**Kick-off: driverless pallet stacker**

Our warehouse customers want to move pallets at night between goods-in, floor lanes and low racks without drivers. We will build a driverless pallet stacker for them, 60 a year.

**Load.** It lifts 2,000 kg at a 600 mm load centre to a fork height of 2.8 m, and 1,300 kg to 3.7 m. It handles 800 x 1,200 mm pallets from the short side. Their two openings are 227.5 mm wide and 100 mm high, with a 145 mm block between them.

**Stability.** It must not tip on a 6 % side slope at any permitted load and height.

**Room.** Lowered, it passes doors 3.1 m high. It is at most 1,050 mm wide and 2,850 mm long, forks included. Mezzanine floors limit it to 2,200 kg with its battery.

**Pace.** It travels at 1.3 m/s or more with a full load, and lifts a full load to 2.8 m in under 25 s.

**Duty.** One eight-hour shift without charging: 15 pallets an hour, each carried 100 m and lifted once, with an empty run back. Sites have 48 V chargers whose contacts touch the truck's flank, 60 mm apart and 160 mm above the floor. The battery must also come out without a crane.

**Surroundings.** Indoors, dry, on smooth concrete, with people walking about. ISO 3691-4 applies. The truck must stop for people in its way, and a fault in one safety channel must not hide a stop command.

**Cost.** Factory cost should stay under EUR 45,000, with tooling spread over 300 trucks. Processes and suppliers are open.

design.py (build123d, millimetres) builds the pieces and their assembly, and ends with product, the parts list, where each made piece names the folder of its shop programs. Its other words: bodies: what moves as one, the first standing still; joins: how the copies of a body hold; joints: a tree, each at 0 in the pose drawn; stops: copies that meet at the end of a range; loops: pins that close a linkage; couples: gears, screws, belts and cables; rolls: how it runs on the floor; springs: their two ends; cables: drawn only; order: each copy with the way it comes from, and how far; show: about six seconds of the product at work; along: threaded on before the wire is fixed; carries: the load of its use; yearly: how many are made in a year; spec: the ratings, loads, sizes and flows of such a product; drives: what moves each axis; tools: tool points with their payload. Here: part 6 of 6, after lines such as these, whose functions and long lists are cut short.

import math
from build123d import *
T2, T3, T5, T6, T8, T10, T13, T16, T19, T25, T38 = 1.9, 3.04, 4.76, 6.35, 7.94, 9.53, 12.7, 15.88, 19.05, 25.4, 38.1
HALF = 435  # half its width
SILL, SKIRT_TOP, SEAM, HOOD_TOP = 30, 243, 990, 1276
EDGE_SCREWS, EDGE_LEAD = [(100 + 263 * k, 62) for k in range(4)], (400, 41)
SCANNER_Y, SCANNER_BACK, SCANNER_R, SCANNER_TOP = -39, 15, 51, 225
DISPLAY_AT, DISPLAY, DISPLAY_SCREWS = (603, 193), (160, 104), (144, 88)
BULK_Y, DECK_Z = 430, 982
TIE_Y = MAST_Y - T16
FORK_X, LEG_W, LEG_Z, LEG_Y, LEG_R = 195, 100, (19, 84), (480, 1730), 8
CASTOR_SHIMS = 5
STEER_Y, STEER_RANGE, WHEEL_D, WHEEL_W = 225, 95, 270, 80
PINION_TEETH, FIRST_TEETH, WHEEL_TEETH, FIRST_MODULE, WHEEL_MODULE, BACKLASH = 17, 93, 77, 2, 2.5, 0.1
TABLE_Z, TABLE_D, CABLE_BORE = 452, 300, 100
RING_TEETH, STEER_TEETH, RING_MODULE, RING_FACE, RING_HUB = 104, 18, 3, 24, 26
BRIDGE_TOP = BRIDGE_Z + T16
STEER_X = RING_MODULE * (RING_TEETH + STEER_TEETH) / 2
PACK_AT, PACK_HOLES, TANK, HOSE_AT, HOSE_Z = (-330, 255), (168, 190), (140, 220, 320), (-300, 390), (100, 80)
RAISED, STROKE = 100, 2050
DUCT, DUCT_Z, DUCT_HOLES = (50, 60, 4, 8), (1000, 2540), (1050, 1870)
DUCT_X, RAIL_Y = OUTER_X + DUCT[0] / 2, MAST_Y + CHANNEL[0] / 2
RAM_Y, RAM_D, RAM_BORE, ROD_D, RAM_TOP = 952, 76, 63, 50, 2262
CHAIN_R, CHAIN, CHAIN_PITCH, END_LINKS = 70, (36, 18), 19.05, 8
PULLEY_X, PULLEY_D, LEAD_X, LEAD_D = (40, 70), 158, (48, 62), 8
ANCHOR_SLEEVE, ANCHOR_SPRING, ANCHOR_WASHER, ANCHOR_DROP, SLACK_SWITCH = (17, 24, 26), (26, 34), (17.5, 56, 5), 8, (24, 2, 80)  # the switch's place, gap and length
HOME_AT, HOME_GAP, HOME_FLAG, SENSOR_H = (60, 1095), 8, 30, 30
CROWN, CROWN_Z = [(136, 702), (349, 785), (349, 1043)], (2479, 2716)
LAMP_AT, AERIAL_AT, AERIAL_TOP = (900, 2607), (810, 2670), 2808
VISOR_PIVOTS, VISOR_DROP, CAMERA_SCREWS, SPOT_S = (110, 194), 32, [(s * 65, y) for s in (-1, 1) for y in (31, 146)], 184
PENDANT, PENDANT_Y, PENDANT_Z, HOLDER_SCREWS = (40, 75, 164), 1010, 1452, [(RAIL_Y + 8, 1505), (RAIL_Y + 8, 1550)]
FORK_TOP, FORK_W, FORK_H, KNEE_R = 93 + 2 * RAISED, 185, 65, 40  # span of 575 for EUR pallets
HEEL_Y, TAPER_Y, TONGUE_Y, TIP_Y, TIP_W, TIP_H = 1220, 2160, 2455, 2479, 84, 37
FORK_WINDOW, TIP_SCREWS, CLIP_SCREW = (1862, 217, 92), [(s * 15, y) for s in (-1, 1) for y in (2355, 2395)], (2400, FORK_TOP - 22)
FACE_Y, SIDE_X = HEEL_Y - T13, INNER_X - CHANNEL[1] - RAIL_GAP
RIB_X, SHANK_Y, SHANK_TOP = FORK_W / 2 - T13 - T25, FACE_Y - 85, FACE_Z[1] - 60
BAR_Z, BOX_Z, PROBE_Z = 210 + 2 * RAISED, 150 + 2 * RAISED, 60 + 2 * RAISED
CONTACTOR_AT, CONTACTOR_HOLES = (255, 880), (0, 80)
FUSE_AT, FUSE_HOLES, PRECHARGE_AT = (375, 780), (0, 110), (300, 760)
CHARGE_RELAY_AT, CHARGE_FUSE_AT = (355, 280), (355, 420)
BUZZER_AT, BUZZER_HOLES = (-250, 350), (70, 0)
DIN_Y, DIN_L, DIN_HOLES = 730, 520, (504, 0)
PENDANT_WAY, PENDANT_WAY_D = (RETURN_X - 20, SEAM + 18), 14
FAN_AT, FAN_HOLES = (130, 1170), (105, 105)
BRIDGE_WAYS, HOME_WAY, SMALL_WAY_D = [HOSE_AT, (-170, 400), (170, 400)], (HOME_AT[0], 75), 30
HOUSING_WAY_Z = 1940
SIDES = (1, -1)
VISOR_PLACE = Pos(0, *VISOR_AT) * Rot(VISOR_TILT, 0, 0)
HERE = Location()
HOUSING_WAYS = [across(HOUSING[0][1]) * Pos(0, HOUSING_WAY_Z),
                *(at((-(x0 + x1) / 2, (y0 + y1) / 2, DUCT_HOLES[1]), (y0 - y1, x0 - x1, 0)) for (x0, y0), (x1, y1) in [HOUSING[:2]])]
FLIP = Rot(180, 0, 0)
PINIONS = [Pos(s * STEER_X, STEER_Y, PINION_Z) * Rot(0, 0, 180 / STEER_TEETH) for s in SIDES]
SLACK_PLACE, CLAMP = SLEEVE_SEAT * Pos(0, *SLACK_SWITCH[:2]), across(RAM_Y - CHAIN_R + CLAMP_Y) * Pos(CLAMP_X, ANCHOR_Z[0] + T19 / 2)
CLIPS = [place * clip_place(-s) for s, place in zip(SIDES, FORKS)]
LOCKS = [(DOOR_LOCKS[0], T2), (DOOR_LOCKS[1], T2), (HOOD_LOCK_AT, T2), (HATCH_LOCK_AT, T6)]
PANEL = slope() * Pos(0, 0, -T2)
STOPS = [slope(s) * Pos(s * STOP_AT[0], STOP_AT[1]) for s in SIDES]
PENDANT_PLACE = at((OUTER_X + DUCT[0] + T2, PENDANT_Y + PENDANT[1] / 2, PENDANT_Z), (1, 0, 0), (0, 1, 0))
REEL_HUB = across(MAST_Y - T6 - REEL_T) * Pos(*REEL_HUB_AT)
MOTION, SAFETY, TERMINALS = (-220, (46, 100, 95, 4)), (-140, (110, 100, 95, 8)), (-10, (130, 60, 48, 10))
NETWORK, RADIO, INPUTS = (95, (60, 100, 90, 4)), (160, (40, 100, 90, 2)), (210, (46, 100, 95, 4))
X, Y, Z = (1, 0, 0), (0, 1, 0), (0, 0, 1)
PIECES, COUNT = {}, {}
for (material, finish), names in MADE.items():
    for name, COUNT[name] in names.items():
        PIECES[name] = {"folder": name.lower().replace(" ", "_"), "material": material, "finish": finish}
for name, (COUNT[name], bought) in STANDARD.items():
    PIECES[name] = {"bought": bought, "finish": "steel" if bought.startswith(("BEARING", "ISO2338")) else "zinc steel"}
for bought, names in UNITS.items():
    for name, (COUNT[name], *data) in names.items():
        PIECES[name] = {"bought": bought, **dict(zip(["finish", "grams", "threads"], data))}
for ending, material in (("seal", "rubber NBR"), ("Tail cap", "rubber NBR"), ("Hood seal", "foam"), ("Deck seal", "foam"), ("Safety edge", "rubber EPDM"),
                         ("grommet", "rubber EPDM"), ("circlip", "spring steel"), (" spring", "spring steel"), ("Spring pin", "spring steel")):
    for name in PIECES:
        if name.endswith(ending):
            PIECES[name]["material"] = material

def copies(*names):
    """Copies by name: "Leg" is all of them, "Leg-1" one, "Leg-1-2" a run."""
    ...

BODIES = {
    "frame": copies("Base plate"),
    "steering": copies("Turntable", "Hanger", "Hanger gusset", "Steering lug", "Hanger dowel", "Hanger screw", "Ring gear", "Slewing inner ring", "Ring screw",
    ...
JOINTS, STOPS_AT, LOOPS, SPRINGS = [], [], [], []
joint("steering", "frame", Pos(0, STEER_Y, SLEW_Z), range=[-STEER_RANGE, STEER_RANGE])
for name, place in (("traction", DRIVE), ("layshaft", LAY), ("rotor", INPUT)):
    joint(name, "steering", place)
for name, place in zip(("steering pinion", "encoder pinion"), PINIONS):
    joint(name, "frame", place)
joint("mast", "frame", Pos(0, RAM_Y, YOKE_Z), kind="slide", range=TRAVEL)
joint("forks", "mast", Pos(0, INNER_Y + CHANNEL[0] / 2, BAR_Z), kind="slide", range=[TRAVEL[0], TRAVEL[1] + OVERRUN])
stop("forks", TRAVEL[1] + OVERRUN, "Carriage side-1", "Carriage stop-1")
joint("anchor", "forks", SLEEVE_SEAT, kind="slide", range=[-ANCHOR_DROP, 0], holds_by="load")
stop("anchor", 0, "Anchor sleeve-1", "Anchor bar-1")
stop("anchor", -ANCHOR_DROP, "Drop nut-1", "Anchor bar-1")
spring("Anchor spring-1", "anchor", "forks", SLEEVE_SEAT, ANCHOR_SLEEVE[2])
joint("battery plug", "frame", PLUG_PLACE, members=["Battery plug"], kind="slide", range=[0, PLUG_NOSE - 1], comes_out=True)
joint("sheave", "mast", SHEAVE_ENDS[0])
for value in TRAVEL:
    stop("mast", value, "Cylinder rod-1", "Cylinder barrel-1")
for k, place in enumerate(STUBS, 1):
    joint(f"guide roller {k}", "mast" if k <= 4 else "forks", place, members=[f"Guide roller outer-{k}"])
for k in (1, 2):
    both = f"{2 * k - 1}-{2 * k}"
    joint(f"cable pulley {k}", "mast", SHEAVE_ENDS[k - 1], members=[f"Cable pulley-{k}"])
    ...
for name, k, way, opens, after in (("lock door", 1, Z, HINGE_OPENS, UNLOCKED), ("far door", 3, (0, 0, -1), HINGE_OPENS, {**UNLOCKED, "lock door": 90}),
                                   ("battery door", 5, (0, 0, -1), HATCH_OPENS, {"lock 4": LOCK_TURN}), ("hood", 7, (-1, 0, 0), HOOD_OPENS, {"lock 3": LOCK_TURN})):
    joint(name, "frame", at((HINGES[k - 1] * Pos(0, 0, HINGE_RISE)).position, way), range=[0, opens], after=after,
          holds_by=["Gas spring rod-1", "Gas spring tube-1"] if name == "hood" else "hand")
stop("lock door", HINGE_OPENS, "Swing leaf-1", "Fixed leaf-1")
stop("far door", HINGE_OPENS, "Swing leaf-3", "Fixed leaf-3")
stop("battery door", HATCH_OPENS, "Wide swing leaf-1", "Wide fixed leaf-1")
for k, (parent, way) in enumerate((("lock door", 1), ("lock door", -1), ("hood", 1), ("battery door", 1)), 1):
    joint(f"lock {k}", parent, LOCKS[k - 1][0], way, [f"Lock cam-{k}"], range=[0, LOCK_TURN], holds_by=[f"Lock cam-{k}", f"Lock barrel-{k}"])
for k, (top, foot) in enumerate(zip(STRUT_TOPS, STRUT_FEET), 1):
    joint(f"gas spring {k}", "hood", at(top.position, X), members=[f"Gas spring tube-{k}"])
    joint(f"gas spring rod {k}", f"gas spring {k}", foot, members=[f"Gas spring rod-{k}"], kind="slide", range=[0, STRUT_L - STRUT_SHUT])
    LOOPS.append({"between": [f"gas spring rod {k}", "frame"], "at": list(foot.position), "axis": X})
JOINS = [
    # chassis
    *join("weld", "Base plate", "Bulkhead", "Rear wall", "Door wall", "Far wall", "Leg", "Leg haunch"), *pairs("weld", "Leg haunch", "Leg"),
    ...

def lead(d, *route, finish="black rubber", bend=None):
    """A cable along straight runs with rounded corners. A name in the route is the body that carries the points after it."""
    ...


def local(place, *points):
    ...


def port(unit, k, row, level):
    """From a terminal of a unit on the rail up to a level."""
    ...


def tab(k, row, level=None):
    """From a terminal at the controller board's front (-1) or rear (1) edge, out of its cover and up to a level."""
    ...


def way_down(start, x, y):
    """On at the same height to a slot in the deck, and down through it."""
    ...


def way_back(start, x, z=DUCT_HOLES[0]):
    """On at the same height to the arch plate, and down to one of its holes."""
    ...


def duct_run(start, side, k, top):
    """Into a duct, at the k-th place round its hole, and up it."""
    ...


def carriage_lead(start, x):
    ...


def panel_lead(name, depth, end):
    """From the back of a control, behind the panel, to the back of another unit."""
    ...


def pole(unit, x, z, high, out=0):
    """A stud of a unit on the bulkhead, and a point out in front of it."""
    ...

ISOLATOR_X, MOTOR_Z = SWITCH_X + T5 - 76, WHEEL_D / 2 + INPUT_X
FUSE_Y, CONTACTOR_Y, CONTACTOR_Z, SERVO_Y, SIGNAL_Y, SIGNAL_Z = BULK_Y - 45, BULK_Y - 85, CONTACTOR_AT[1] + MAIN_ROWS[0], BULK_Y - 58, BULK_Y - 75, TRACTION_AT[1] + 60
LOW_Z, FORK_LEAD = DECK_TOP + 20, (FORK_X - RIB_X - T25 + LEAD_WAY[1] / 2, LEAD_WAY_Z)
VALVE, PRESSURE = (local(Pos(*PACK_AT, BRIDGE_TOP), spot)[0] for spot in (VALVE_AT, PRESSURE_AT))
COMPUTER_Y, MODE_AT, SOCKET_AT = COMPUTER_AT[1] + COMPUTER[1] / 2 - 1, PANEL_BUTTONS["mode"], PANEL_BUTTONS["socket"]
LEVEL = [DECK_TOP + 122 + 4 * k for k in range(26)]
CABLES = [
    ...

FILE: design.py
    lead(5, *port(SAFETY, 6, -1, LEVEL[2]), *tab(5, 1, LEVEL[2])[::-1]),
    lead(5, *port(SAFETY, 5, 1, LEVEL[0]), *((port(unit, k, 1, 0)[0][0], DIN_Y + 75, LEVEL[0]) for unit, k in ((SAFETY, 5), (MOTION, 3))), *port(MOTION, 3, 1, LEVEL[0])[::-1]),
    lead(5, *port(INPUTS, 0, 1, LEVEL[5]), *((port(unit, 0, 1, 0)[0][0], DIN_Y + 88, LEVEL[5]) for unit in (INPUTS, SAFETY)), *port(SAFETY, 0, 1, LEVEL[5])[::-1]),
    *[lead(5, (x, COMPUTER_Y, LOW_Z), (x, y, LOW_Z), (x, y, end[0][2]), (end[0][0], y, end[0][2]), *end)
      for x, y, end in ((-300, 662, port(TERMINALS, 0, -1, LEVEL[22])[::-1]), (-280, 656, port(NETWORK, 2, -1, LEVEL[20])[::-1]))],
    # drives, brake and valve
    lead(6, *way_down(tab(2, -1), -160, 320), (-160, 320, SIGNAL_Z), (-160, SIGNAL_Y, SIGNAL_Z)),
    lead(6, (-150, SIGNAL_Y, SIGNAL_Z), (-150, 330, SIGNAL_Z), (-20, 330, SIGNAL_Z), (-20, SIGNAL_Y, SIGNAL_Z)),
    lead(6, (20, SIGNAL_Y, SIGNAL_Z), (20, 325, SIGNAL_Z), (135, 325, 927), (135, SERVO_Y, 927)),
    lead(6, *way_down(port(SAFETY, 5, -1, LEVEL[4]), -70, 310), (-70, 310, SIGNAL_Z - 7), (-5, 310, SIGNAL_Z - 7), (-5, SIGNAL_Y, SIGNAL_Z - 7)),
    lead(4, *way_down(port(SAFETY, 4, -1, LEVEL[5]), 165, 300), (165, 300, 940), (CONTACTOR_AT[0], 320, 900), (CONTACTOR_AT[0], BULK_Y - 80, 900)),
    lead(5, *way_down(port(SAFETY, 3, -1, LEVEL[6]), 85, 300), (85, 300, 900), (20, 260, 720), (20, 260, 640), "steering", (20, 260, TABLE_Z - 6.5), (168, 285, TABLE_Z - 6.5),
         (168, 285, MOTOR_Z + 43.3)),
    lead(4, *way_down(port(SAFETY, 3, 1, LEVEL[25]), 157, 320), (157, 320, 955), (322, 338, 940), (322, 338, 800), *pole(PRECHARGE_AT, 18, 0, 48, 22)[::-1]),
    lead(6, *way_down(port(MOTION, 3, -1, LEVEL[3]), -125, 322), (-125, 322, 940), (-20, 190, 780), (-20, 190, 640), "steering", (-20, 190, TABLE_Z - 8), (-166, 190, TABLE_Z - 8),
         (-166, 205, MOTOR_Z + 21)),
    lead(5, (8, SIGNAL_Y, SIGNAL_Z - 7), (8, 290, SIGNAL_Z - 7), (-8, 182, 790), (-8, 182, 640), "steering", (-8, 182, TABLE_Z - 8), (-172, 182, TABLE_Z - 8), (-172, 199, MOTOR_Z + 13)),
    lead(5, *way_down(port(MOTION, 2, -1, LEVEL[1]), -115, 297), (-115, 297, 880), (-STEER_X, STEER_Y, 720), (-STEER_X, STEER_Y, BRIDGE_TOP + 100)),
    lead(5, *way_down(port(MOTION, 0, -1, LEVEL[0]), -135, 338), (-135, 338, 700), (-185, *PRESSURE[1:]), PRESSURE),
    lead(5, *way_down(tab(1, -1), -145, 305), (-145, 305, 720), (-250, VALVE[1], 690), (*VALVE[:2], 690), (*VALVE[:2], VALVE[2] + 19)),
    lead(4, *way_down(port(SAFETY, 1, 1, LEVEL[23]), 145, 335), (145, 335, 950), (220, 400, 945), (220, 400, 700), (258, 418, 600), (258, 418, 340), (300, 325, 320),
         *pole(CHARGE_RELAY_AT, 0, 20, 80, 25)[::-1]),
    # stop circuit and sensors of the chassis
    *[lead(5, *port(SAFETY, 5 + s, 1, LEVEL[8 + s]), (s * 225, 815, LEVEL[8 + s]), *local(place, (0, 0, -85), (0, 0, -46))) for s, place in zip(SIDES, STOPS)],
    *[lead(5, *way_down(port(SAFETY, 1 + s, -1, LEVEL[9 + s]), s * 100, 340), (s * 100, 340, 720), (s * 175, 400, 620), (s * 175, *EDGE_LEAD), (s * (HALF + T3), *EDGE_LEAD)) for s in SIDES],
    lead(8, *way_down(port(SAFETY, 1, -1, LEVEL[11]), 135, 303), (135, 303, 940), (214, 345, 925), (214, 415, 890), (214, 415, 700), (262, 406, 600), (262, 406, 262), (262, 45, 262),
         (0, 0, 262), (0, 0, SCANNER_TOP)),
    lead(4, *way_down(port(MOTION, 1, -1, LEVEL[5]), -85, 340), (-85, 340, 690), (165, 400, 600), (165, 400, HOSE_Z[0]), (165, 480, HOSE_Z[0]),
         (HOME_AT[0], 800, HOME_WAY[1]), (HOME_AT[0], HOME_AT[1] - 15, HOME_WAY[1])),
    lead(4, *tab(0, -1), (BUZZER_AT[0], 420, LOW_Z - 4), (BUZZER_AT[0], BUZZER_AT[1] + 26, LOW_Z - 4)),
    lead(5, *tab(0, 1, LEVEL[7]), *port(NETWORK, 1, -1, LEVEL[7])[::-1]),
    lead(4, *port(TERMINALS, 4, 1, LEVEL[12]), (-16, TIE_Y - 18, LEVEL[12]), (FAN_AT[0] - 58, TIE_Y - 18, LEVEL[12])),
    # panel and pendant
    lead(7, *tab(5, -1, LEVEL[25]), (-62, 800, HOOD_TOP - 31), (0, 800, HOOD_TOP - 31), "hood", (220, 765, HOOD_TOP - 21), (220, 640, 1190),
         *local(PANEL, (*DISPLAY_AT, -90), (*DISPLAY_AT, -36))),
    lead(6, *port(MOTION, 2, 1, LEVEL[25]), (-200, 815, HOOD_TOP - 31), (0, 815, HOOD_TOP - 31), "hood", (232, 775, HOOD_TOP - 31), (232, 640, 1160),
         *local(PANEL, (*MODE_AT, -100), (*MODE_AT, -40))),
    *[panel_lead(name, 58 + 4 * k, (DISPLAY_AT[0] - 50 + 70 * k, DISPLAY_AT[1] - 25, -36)) for k, name in enumerate(("start", "stop"))],
    lead(5, *port(NETWORK, 3, 1, LEVEL[25]), (10, 740, LEVEL[25]), (-25, 770, HOOD_TOP - 45), (15, 786, HOOD_TOP - 31), "hood", (205, 750, HOOD_TOP - 31), (205, 640, 1170),
         *local(PANEL, (*SOCKET_AT, -100), (*SOCKET_AT, -40))),
    *[panel_lead(name, 54, (MODE_AT[0] + 6 * s, MODE_AT[1], -40)) for s, name in zip(SIDES, ("reset", "key"))],
    # The pendant's lead hangs in a loop behind the side wall, which gives it a metre of reach
    lead(6, *way_back(port(INPUTS, 3, 1, LEVEL[0]), *PENDANT_WAY), (PENDANT_WAY[0], 918, PENDANT_WAY[1]),
         (PENDANT_WAY[0], 918, 450), (335, 1005, 450), (335, 1005, 1080), *local(PENDANT_PLACE, (0, -150, PENDANT[0] / 2), (0, -50, PENDANT[0] / 2))),
    # crown and sensor housing
    lead(6, *duct_run(port(NETWORK, 2, 1, LEVEL[14]), 1, 0, 2660), (DUCT_X, 840, 2660), (200, 810, 2660), (63, 810, 2660)),
    lead(4, *duct_run(port(TERMINALS, 8, 1, LEVEL[24]), 1, 1, 2648), (DUCT_X, 830, 2648), (200, 795, 2660), (63, 795, 2660)),
    lead(5, *duct_run(tab(2, 1, LEVEL[15]), 1, 2, LAMP_AT[1]), (304, *LAMP_AT), (CROWN[2][0] - 22, *LAMP_AT)),
    lead(5, (CROWN[2][0] - 18, LAMP_AT[0] - 10, LAMP_AT[1]), (CROWN[2][0] - 18, 825, LAMP_AT[1]), (-302, 825, LAMP_AT[1]), (-302, *LAMP_AT), (22 - CROWN[2][0], *LAMP_AT)),
    lead(5, *duct_run(port(RADIO, 0, 1, LEVEL[16]), -1, 0, AERIAL_AT[1]), (-300, *AERIAL_AT), (20 - CROWN[2][0], *AERIAL_AT)),
    lead(6, *duct_run(port(MOTION, 0, 1, LEVEL[17]), -1, 2, 2570), (-DUCT_X, 850, 2570), (-255, 824, 2520), *local(REEL_HUB, (-81, 0, 30), (-42, 0, 30))),
    lead(6, *duct_run(port(NETWORK, 1, 1, LEVEL[18]), -1, 3, DUCT_HOLES[1] - 5), (4 - DUCT_X, 888, DUCT_HOLES[1] - 5), (-232, 803, DUCT_HOLES[1] - 5), (-60, 803, DUCT_HOLES[1] - 5),
         (-6, 775, HOUSING_WAY_Z), *local(VISOR_PLACE, (-6, 215, -29), (-6, 160, -29))),
    lead(4, *duct_run(port(TERMINALS, 0, 1, LEVEL[24]), -1, 1, DUCT_HOLES[1]), (-5 - DUCT_X, 888, DUCT_HOLES[1]), (-232, 806, DUCT_HOLES[1]), (-55, 806, DUCT_HOLES[1]),
         (3, 775, HOUSING_WAY_Z - 3), *local(VISOR_PLACE, (3, 213, -31), (3, 160, -31))),
    lead(5, *duct_run(tab(3, 1, LEVEL[19]), -1, 4, DUCT_HOLES[1] + 5), (4 - DUCT_X, 888, DUCT_HOLES[1] + 5), (-232, 806, DUCT_HOLES[1] + 5), (-50, 809, DUCT_HOLES[1] + 5),
         (6, 775, 1946), (6, 670, 1946), *local(VISOR_PLACE, (6, SPOT_S + 85, 62), (6, SPOT_S + 46, 62))),
    # carriage
    carriage_lead(port(SAFETY, 2, 1, LEVEL[20]), -LEAD_X[1]), carriage_lead(port(TERMINALS, 2, 1, LEVEL[21]), -LEAD_X[0]),
    carriage_lead([*tab(6, -1, LEVEL[22]), (LEAD_X[0], 500, LEVEL[22])], LEAD_X[0]),
    *[lead(5, "forks", (s * 70, FACE_Y - 45, BOX_Z - 15), (s * 70, SHANK_Y - 25, BOX_Z - 15), (s * FORK_LEAD[0], SHANK_Y - 25, FORK_LEAD[1]), (s * FORK_LEAD[0], TAPER_Y - 60, FORK_LEAD[1]),
           (s * FORK_X, 2290, FORK_TOP - 22), (s * FORK_X, TIP_SCREWS[0][1] - 15, FORK_TOP - 22)) for s in SIDES],
    lead(4, "forks", *local(SLACK_PLACE, (0, 0, SLACK_SWITCH[2]), (0, 0, SLACK_SWITCH[2] + 25), (LEAD_X[1], -SLACK_SWITCH[0], SLACK_SWITCH[2] + 25)),
         (LEAD_X[1], RAM_Y + CHAIN_R, BOX_Z), (LEAD_X[1], FACE_Y - 45, BOX_Z)),
    lead(5, "forks", (0, FACE_Y - 30, PROBE_Z), (0, FACE_Y - 75, PROBE_Z), (0, FACE_Y - 75, BOX_Z - 15), (0, FACE_Y - 45, BOX_Z - 15)),
]


# ---------------------------------------------------------------- order of assembly

NEG_X, NEG_Y, NEG_Z = (-1, 0, 0), (0, -1, 0), (0, 0, -1)
OUTWARD = (X, NEG_X)


def put(names, way=None, travel=60):
    """A step: the copies, and the way that they come from (a direction, the z of a place, or a path)."""
    step = {"put": copies(*names.split(", "))}
    if isinstance(way, list):
        return {**step, "path": way}
    return step if way is None else {**step, "from": list(way.z_axis.direction if isinstance(way, Location) else way), "travel": travel}


def group(name, way, travel, *steps):
    """Builds a group aside and puts it in."""
    return [{"group": name, "steps": [part for step in steps for part in (step if isinstance(step, list) else [step])]}, put("@" + name, way, travel)]


def sided(names, travel=60, ways=OUTWARD):
    """Puts the first half of the copies in from +x and the rest from -x."""
    halves = {name: COUNT[name] // 2 for name in names.split(", ")}
    return [put(", ".join(f"{name}-{1 + k * half}-{(k + 1) * half}" for name, half in halves.items()), way, travel) for k, way in enumerate(ways)]


def guide_rollers(first):
    """Stubs, shims, rollers and circlips of the inner mast or of the carriage."""
    layers = ["Roller stub"], ["Inner shim"], ["Guide roller inner", "Guide roller outer"], ["Outer shim"], ["Guide circlip"]
    runs = [(f"{first + 2 * k}-{first + 2 * k + 1}", way) for k, way in enumerate(OUTWARD)]
    return [put(", ".join(f"{name}-{run}" for name in names), way) for names in layers for run, way in runs]


def lock(k):
    place = LOCKS[k - 1][0]
    return [put(f"Lock barrel-{k}", place), put(f"Lock nut-{k}", place * FLIP, 25), put(f"Lock cam-{k}", place * FLIP)]


def hinges(leaves, way, screws, nuts=""):
    """Screws a run of hinges to a door."""
    return [put(leaves, way), put(screws, way), *([put(nuts, tuple(-v for v in way), 30)] if nuts else [])]


CHASSIS = [
    put("Base plate"), put("Leg", Z, 100), put("Rear wall", Z, 100), put("Leg haunch", Z), put("Bulkhead", NEG_Y), put("Roller rail", Z, 850), put("Front strip, Rear strip", Z, 750),
    put("Wall rib", Z), put("Drive cheek", NEG_Y), put("Steering stop", NEG_Y, 200), *sided("Castor shelf"), put("Switch plate", NEG_Y, 400),
    *group("door wall", X, 150, put("Door wall"), put("Chock staple", NEG_X, 100)), put("Far wall", NEG_X, 150), put("Wall cap", Z),
    put("Nose plate, Pinned plate", Z, 100), put("Nose end", Y), put("Bogie stop", Z), put("Bridge", [[0, 0, 5], [0, -400, 0]]), put("Cheek screw", Z, 40),
    *[step for k in (1, 2) for step in group(
        f"bogie {k}", NEG_Z, 100, put(f"Bogie link-{2 * k - 1}"), put(f"Bogie bush-{2 * k - 1}", NEG_X), put(f"Roller pin-{2 * k - 1}-{2 * k}", NEG_X),
        put(f"Roller sleeve-{2 * k - 1}-{2 * k}, Load roller-{2 * k - 1}-{2 * k}", NEG_X, 100),
        group(f"link {k}", NEG_X, 60, put(f"Bogie link-{2 * k}"), put(f"Bogie bush-{2 * k}", X)))],
    *sided("Bogie pin", 130), put("Spring pin", Z),
    *[step for k in (1, 2) for step in group(
        f"castor {k}", NEG_Z, 220, put(", ".join(f"Castor {name}-{k}" for name in ("plate", "fork", "arm", "spring", "wheel"))),
        [put(f"Castor shim-{CASTOR_SHIMS * (k - 1) + n + 1}", Z) for n in range(CASTOR_SHIMS)])],
    put("Castor screw", NEG_Z, 200), put("Chassis grommet, Wall grommet", NEG_Y, 30), put("Shelf grommet, Bridge grommet", Z, 30),
]
DRIVE_UNIT = [
    *group("drive unit", NEG_Z, 600,
           put("Gearcase"), put("Hanger dowel", NEG_X), put("Wheel bearing cup", NEG_X), put("Wheel bearing cone", NEG_X), put("Wheel seal", NEG_X), put("Wheel shaft", NEG_X, 130),
           put("Pinion bearing outer", X, 100), put("Input seal", X, 100),
           put("Wheel gear key", [[0, 0, 15], [100, 0, 0]]), put("Wheel gear", X, 80), put("Wheel gear circlip", X),
           group("input shaft", X, 140, put("Input shaft"), put("Input bearing inner-1, Input bearing outer-1", NEG_X, 80)),
           group("layshaft", X, 130, put("Layshaft"), put("First gear key", Z), put("First gear", X), put("Layshaft bearing inner, Layshaft bearing outer", X),
                 put("Pinion bearing inner", NEG_X)),
           put("Input bearing inner-2, Input bearing outer-2", X), put("Tail shim", X), put("Dowel", X),
           group("cover", X, 80, put("Gearcase cover"), put("Tail bearing cup", X), put("Plug ring", X), put("Oil plug, Breather", X)), put("Cover screw", X),
           put("Tail bearing cone", X), put("Wheel washer", X), put("Tail screw", X), put("Tail cap", X),
           put("Brake seal", X), put("Brake key", Z, 120), put("Brake disc, Brake body", X), put("Brake circlip", X), put("Brake screw", X, 90),
           put("Drive wheel", NEG_X, 100), put("Wheel screw", NEG_X), put("Motor key", Z, 120),
           group("turntable", [[-14, 0, 0], [0, 0, 200]], 0, put("Turntable"), put("Hanger", NEG_Z), put("Hanger gusset", NEG_X, 120), put("Steering lug", NEG_Z), put("Ring gear", Z),
                 put("Slewing inner ring, Slewing outer ring", Z), put("Ring screw", Z, 80)),
           put("Hanger screw", NEG_X, 200), put("Traction motor, Traction rotor", NEG_X, 200), put("Motor screw", NEG_X, 220), put("Motor encoder", NEG_X), put("Encoder screw", NEG_X)),
    put("Bridge screw", Z),
    *[step for k, unit in enumerate(("Steering motor", "Steering encoder"), 1) for step in group(
        unit.lower(), Z, 600, put(f"{unit}, {unit} shaft"), put(f"Pinion key-{k}", PINIONS[k - 1] * Rot(0, 90, 0)), put(f"Steering pinion-{k}", NEG_Z), put(f"Pinion circlip-{k}", NEG_Z))],
    put("Steering screw", Z, 40),
]
MAST = [
    *group("outer mast", Z, 1000,
           put("Outer channel"), put("Mast tie, Cross tie", NEG_Y), put("Near duct", X), put("Far duct", NEG_X), put("Anchor cheek", NEG_Y, 120), put("Anchor seat", Z, 600),
           put("Head tie", NEG_Y), put("Head bracket", Y), put("Reel bracket", NEG_Y), put("Wire reel, Reel encoder, Reel plug", NEG_Y), put("Reel hub screw", NEG_Y), put("Reel screw", Y, 40),
           put("Duct grommet", NEG_Y, 25)),
    put("Mast bolt", [[0, -100, 0], [0, 0, 1000]]), put("Home switch", Y, 100), put("Home screw", Z, 40),
    put("Cylinder barrel, Cylinder rod", [[0, 0, 20], [0, 200, 0]]), put("Cylinder washer", NEG_Y), put("Cylinder screw", NEG_Y),
    *group("inner mast", Z, 2700,
           put("Foot tie"), put("Near channel, Far channel", Z), guide_rollers(1),
           group("top tie", NEG_Y, 120, put("Top tie"), put("Wire lug", NEG_Y), group("yoke", Y, 60, put("Rod socket"), *sided("Yoke cheek"), put("Chain keeper", X, 140))),
           group("carriage", Z, 2600,
                 put("Face plate"), *sided("Carriage post"), put("Carriage side", NEG_Y), put("Anchor bar", NEG_Y, 300), put("Home flag", NEG_Y),
                 *[group(f"fork {k}", NEG_Z, 500, put(f"Fork-{k}"), put(f"Fork rib-{k}, {rib}", NEG_Z, 450), put(f"Shank tie-{k}", NEG_Y),
                         put(f"Near fork bar-{k}", X), put(f"Far fork bar-{k}", NEG_X)) for k, rib in enumerate(("Near lead rib", "Far lead rib"), 1)],
                 guide_rollers(5), put("Tip sensor, Tip bumper", NEG_Z), put("Tip screw", Z), *sided("Clip screw", 30, CLIPS),
                 put("Load switch, Junction box", NEG_Y, 300), put("Carriage screw", NEG_Y, 40), put("Slack switch", Z, 100), put("Switch nut", Z)),
           put("Carriage stop", Z, 100), put("Carriage stop screw", NEG_Y)),
    *sided("Head roller stud, Head roller", 60, OUTWARD[::-1]), *sided("Head roller nut"), put("Pad shim", Y), put("Side pad", Y), *sided("Pad screw", 30, OUTWARD[::-1]),
    put("Rod set screw", Y), *group("chain", Z, 200, put("Chain anchor, Leaf chain"), put("Anchor nut-1, Drop nut", NEG_Z, 170)),
    *[put(f"Anchor nut-{k}", [[0, 0, -drop], [0, -200, 0]]) for k, drop in ((2, 96), (3, 81))],
    *[put(name, [[0, 0, -93], [0, 80, 0], [0, 0, -220]]) for name in ("Anchor spring", "Anchor sleeve", "Anchor washer", "Anchor nut-4", "Anchor nut-5")],
    *group("sheave", Y, 160, put("Sheave"), put("Sheave bush", X)), put("Sheave pin", [[109, 0, 0], [0, 150, 0]]),
    *sided("Yoke shim"), *sided("Sheave circlip"), *sided("Cable pulley"), *sided("Pulley circlip"), put("Lead clamp", NEG_Y), put("Clamp screw", NEG_Y),
]
ELECTRICS = [
    put("Fuse block", [[0, -10, 0], [0, 0, 350]]), put("Traction inverter, Pump inverter, Steering drive, Main contactor, Precharge relay, Main fuse", [[0, -10, 0], [0, 0, 350]]),
    put("Battery socket, Charging contactor, Charging fuse", NEG_Y, 500), put("Inverter screw, Switchgear screw", NEG_Y, 95), put("Isolator", X, 120), put("Isolator screw", X, 30),
    put("Battery roller", [[0, 0, 50], [900, 0, 0]]), put("Charging plate, Plus contact, Minus contact", NEG_X), put("Charging screw", NEG_X),
    *group("deck", Z, 200,
           put("Deck"), put("Deck grommet", Z), put("Upper keeper", NEG_Z), put("Hood keeper", Z), *sided("Deck seal"), put("Standoff", Z), put("Controller board", Z), put("Board screw", Z),
           put("Controller cover, Converter, Navigation computer, Buzzer, Mounting rail", Z, 80),
           put("Motion monitor, Safety controller, Terminal row, Network switch, Wireless client, Input module", Z), put("Unit screw", Z)),
    put("Deck screw", Z), put("Hydraulic pack", [[0, 0, 30], [0, -500, 0]]), put("Pack screw", [[0, 0, 80], [0, -400, 0]]),
    put("Battery", X, 900), put("Battery chock", [[0, 0, 125], [100, 0, 0]]), put("Battery plug", [[0, 35, 0], [200, 0, 0]]),
]
# Doors and hood are hung standing open; they are drawn shut, so they come in past their lips and cams
COVERS = [
    *group("skirt", NEG_Y, 500,
           put("Skirt"), put("Skirt tab", Y, 200), put("Guard top, Guard foot", NEG_Y), put("Guard cap", NEG_Y, 100), put("Lower keeper", Y, 100),
           group("scanner", Y, 400, put("Scanner bracket"), put("Safety scanner, Scanner optics, Scanner display", NEG_Y, 100), put("Scanner screw", Y)), put("Bracket screw", Y)),
    *sided("Skirt screw"), *sided("Edge carrier"), *sided("Carrier screw"), *sided("Safety edge"),
    *group("far door", [[-13, 1.1, 0], [0, -500, 0]], 0, put("Far door"), hinges("Fixed leaf-3-4, Swing leaf-3-4", NEG_X, "Sheet hinge screw-5-8", "Hinge nut-5-8")),
    put("Wall hinge screw-5-8", NEG_X),
    *group("lock door", [[13, 1.1, 0], [0, -500, 0]], 0, put("Lock door"), hinges("Fixed leaf-1-2, Swing leaf-1-2", X, "Sheet hinge screw-1-4", "Hinge nut-1-4"), lock(1), lock(2)),
    put("Wall hinge screw-1-4", X),
    *group("battery door", [[12, 0, 0], [0, -25, 0], [100, 0, 0]], 0, put("Battery door"), hinges("Wide fixed leaf, Wide swing leaf", X, "Door hinge screw"), lock(4)),
    put("Wall hinge screw-9-12", X),
    put("Door keeper", [[0, 70, 0], [-110, 0, 0], [0, 130, 0], [0, 0, 600]]), put("Keeper screw", X), put("Hood seal", Z),
    *group("hood", [[0, 6.3, 13.5], [0, 0, 350], [0, -900, 0]], 0,
           put("Hood"), put("Hood lug", NEG_Z, 300), lock(3),
           group("panel", [[-41.1, 0, -18.3], [0, 0, -350]], 0, put("Control panel"), put("Panel nut", PANEL * FLIP), put("Display, Display screen", PANEL), put("Display screw", PANEL * FLIP),
                 put("Start button, Key switch, Service socket, Mode selector, Reset button, Pause button", PANEL), put("Button nut", PANEL * FLIP)),
           put("Panel screw", PANEL),
           group("arch", Y, 150, put("Arch plate"), put("Arch", Z), put("Arch lug", NEG_Y, 120), put("Fan", NEG_Y, 120), put("Fan screw", NEG_Y),
                 put("Harness grommet, Pendant grommet", Y),
                 *[put(f"{name}-{k}", STOPS[k - 1] * turned) for name, turned in (("Stop legend", HERE), ("Stop button", HERE), ("Stop nut", FLIP)) for k in (1, 2)]),
           hinges("Fixed leaf-5-6, Swing leaf-5-6", Z, "Sheet hinge screw-9-16", "Hinge nut-9-16"),
           *[put(f"Gas spring tube-{k}, Gas spring rod-{k}", [[-30 * s, 0, 0], [0, 0, -350]]) for k, s in enumerate(SIDES, 1)], *sided("Strut screw", 60, OUTWARD[::-1])),
    put("Arch screw", Y, 18),
    put("Navigation scanner, Navigation window, Navigation cap", NEG_Z, 200),
    *group("crown", Z, 300, put("Crown"), put("Crown lid", Z), *sided("Amber lamp"), put("Aerial", NEG_X), put("Crown nut-1", NEG_X), put("Crown nut-2-3", X)),
    put("Lid screw, Navigation screw", Z),
    *group("sensor housing", NEG_Y, 100,
           put("Sensor housing"), put("Visor cheek", NEG_Y), *[put(f"Housing grommet-{k}", place, 25) for k, place in enumerate(HOUSING_WAYS, 1)],
           group("visor", VISOR_PLACE * Rot(90, 0, 0), 300, put("Visor"), *sided("Visor nut", 30, OUTWARD[::-1]), put("Depth camera, Camera glass", VISOR_PLACE * FLIP),
                 put("Camera screw", VISOR_PLACE), put("Spot lamp, Spot glass", VISOR_PLACE), put("Spot screw", VISOR_PLACE * FLIP)),
           *sided("Visor screw")),
    put("Housing screw", NEG_Y), put("Pendant holder", X), put("Holder screw", X), put("Pendant, Pendant keys", Z, 200),
]

# ---------------------------------------------------------------- the product

RATIO = FIRST_TEETH * WHEEL_TEETH / PINION_TEETH**2
MOTOR_TORQUE, MOTOR_RPM, GEAR_EFFICIENCY = 10.8, 2650, 0.95  # 3 kW
# Load chart for a side slope of 6 %: 2000 kg up to a fork height of 3200, falling evenly to 1300 kg at the top. With the give of legs, tyres and
# castors, and the low castor trailed inward, the truck tips at 6.7 and 6.3 %; that castor then bears 13 kN
PAYLOAD, LOAD_CENTRE = 2000, (0, HEEL_Y + 600, FORK_TOP)
WHEELS = [("traction", "Drive wheel-1"), *((f"load roller {k}", f"Load roller-{k}") for k in range(1, 5)), *((f"castor wheel {k}", f"Castor wheel-{k}") for k in (1, 2))]

product = {
    "name": "Driverless pallet stacker",
    "yearly": 60,
    "pieces": PIECES,
    "bodies": BODIES,
    "joins": JOINS,
    "joints": JOINTS,
    "stops": STOPS_AT,
    "loops": LOOPS,
    "springs": SPRINGS,
    "couples": [
        {"follows": "layshaft", "drive": "traction", "ratio": -WHEEL_TEETH / PINION_TEETH, "between": ["Layshaft-1", "Wheel gear-1"]},
        {"follows": "rotor", "drive": "layshaft", "ratio": -FIRST_TEETH / PINION_TEETH, "between": ["Input shaft-1", "First gear-1"]},
        {"follows": "steering pinion", "drive": "steering", "ratio": -RING_TEETH / STEER_TEETH, "between": ["Steering pinion-1", "Ring gear-1"]},
        {"follows": "encoder pinion", "drive": "steering", "ratio": -RING_TEETH / STEER_TEETH, "between": ["Steering pinion-2", "Ring gear-1"]},
        # by the leaf chain over the sheave
        {"follows": "forks", "drive": "mast", "ratio": 1, "cable": True},
    ],
    "rolls": {"along": NEG_Y, "wheels": WHEELS, "driven_by": "traction"},
    "drives": [
        {"joint": "traction", "by": ["Traction motor-1", "Traction rotor-1"], "rated": round(MOTOR_TORQUE * RATIO * GEAR_EFFICIENCY), "peak": 750,
         "speed": round(6 * MOTOR_RPM / RATIO), "brake": True},
        {"joint": "steering", "by": ["Steering motor-1", "Steering motor shaft-1"], "rated": 375, "peak": 750, "speed": 52},
        # 160 bar rated, relief at 180. The pack's check valve holds the load, listed as a brake
        {"joint": "mast", "by": ["Cylinder barrel-1", "Cylinder rod-1"], "rated": 49900, "peak": 56000, "speed": 75, "brake": True},
    ],
    "tools": [{"on": "Fork-1", "at": LOAD_CENTRE, "payload_kg": PAYLOAD}],
    "carries": [{"on": copies("Fork"), "newtons": round(PAYLOAD * 9.81)}],
    "cables": CABLES,
    "order": [*CHASSIS, *DRIVE_UNIT, *MAST, *ELECTRICS, *COVERS],
    "show": [
        {"move": {"mast": -RAISED}, "seconds": 0.6},
        {"move": {"traction": -360}, "seconds": 1.2},
        {"move": {"mast": 1200}, "seconds": 2},
        {"move": {"mast": 0}, "seconds": 1.2},
        {"move": {"steering": 60}, "seconds": 0.6},
        {"move": {"steering": 0}, "seconds": 0.6},
        {"move": {"traction": 0}, "seconds": 1.2},
    ],
    "spec": {"size": [930, 2575, AERIAL_TOP], "grams": 1900000, "volts": 48, "watts": 8000},
}
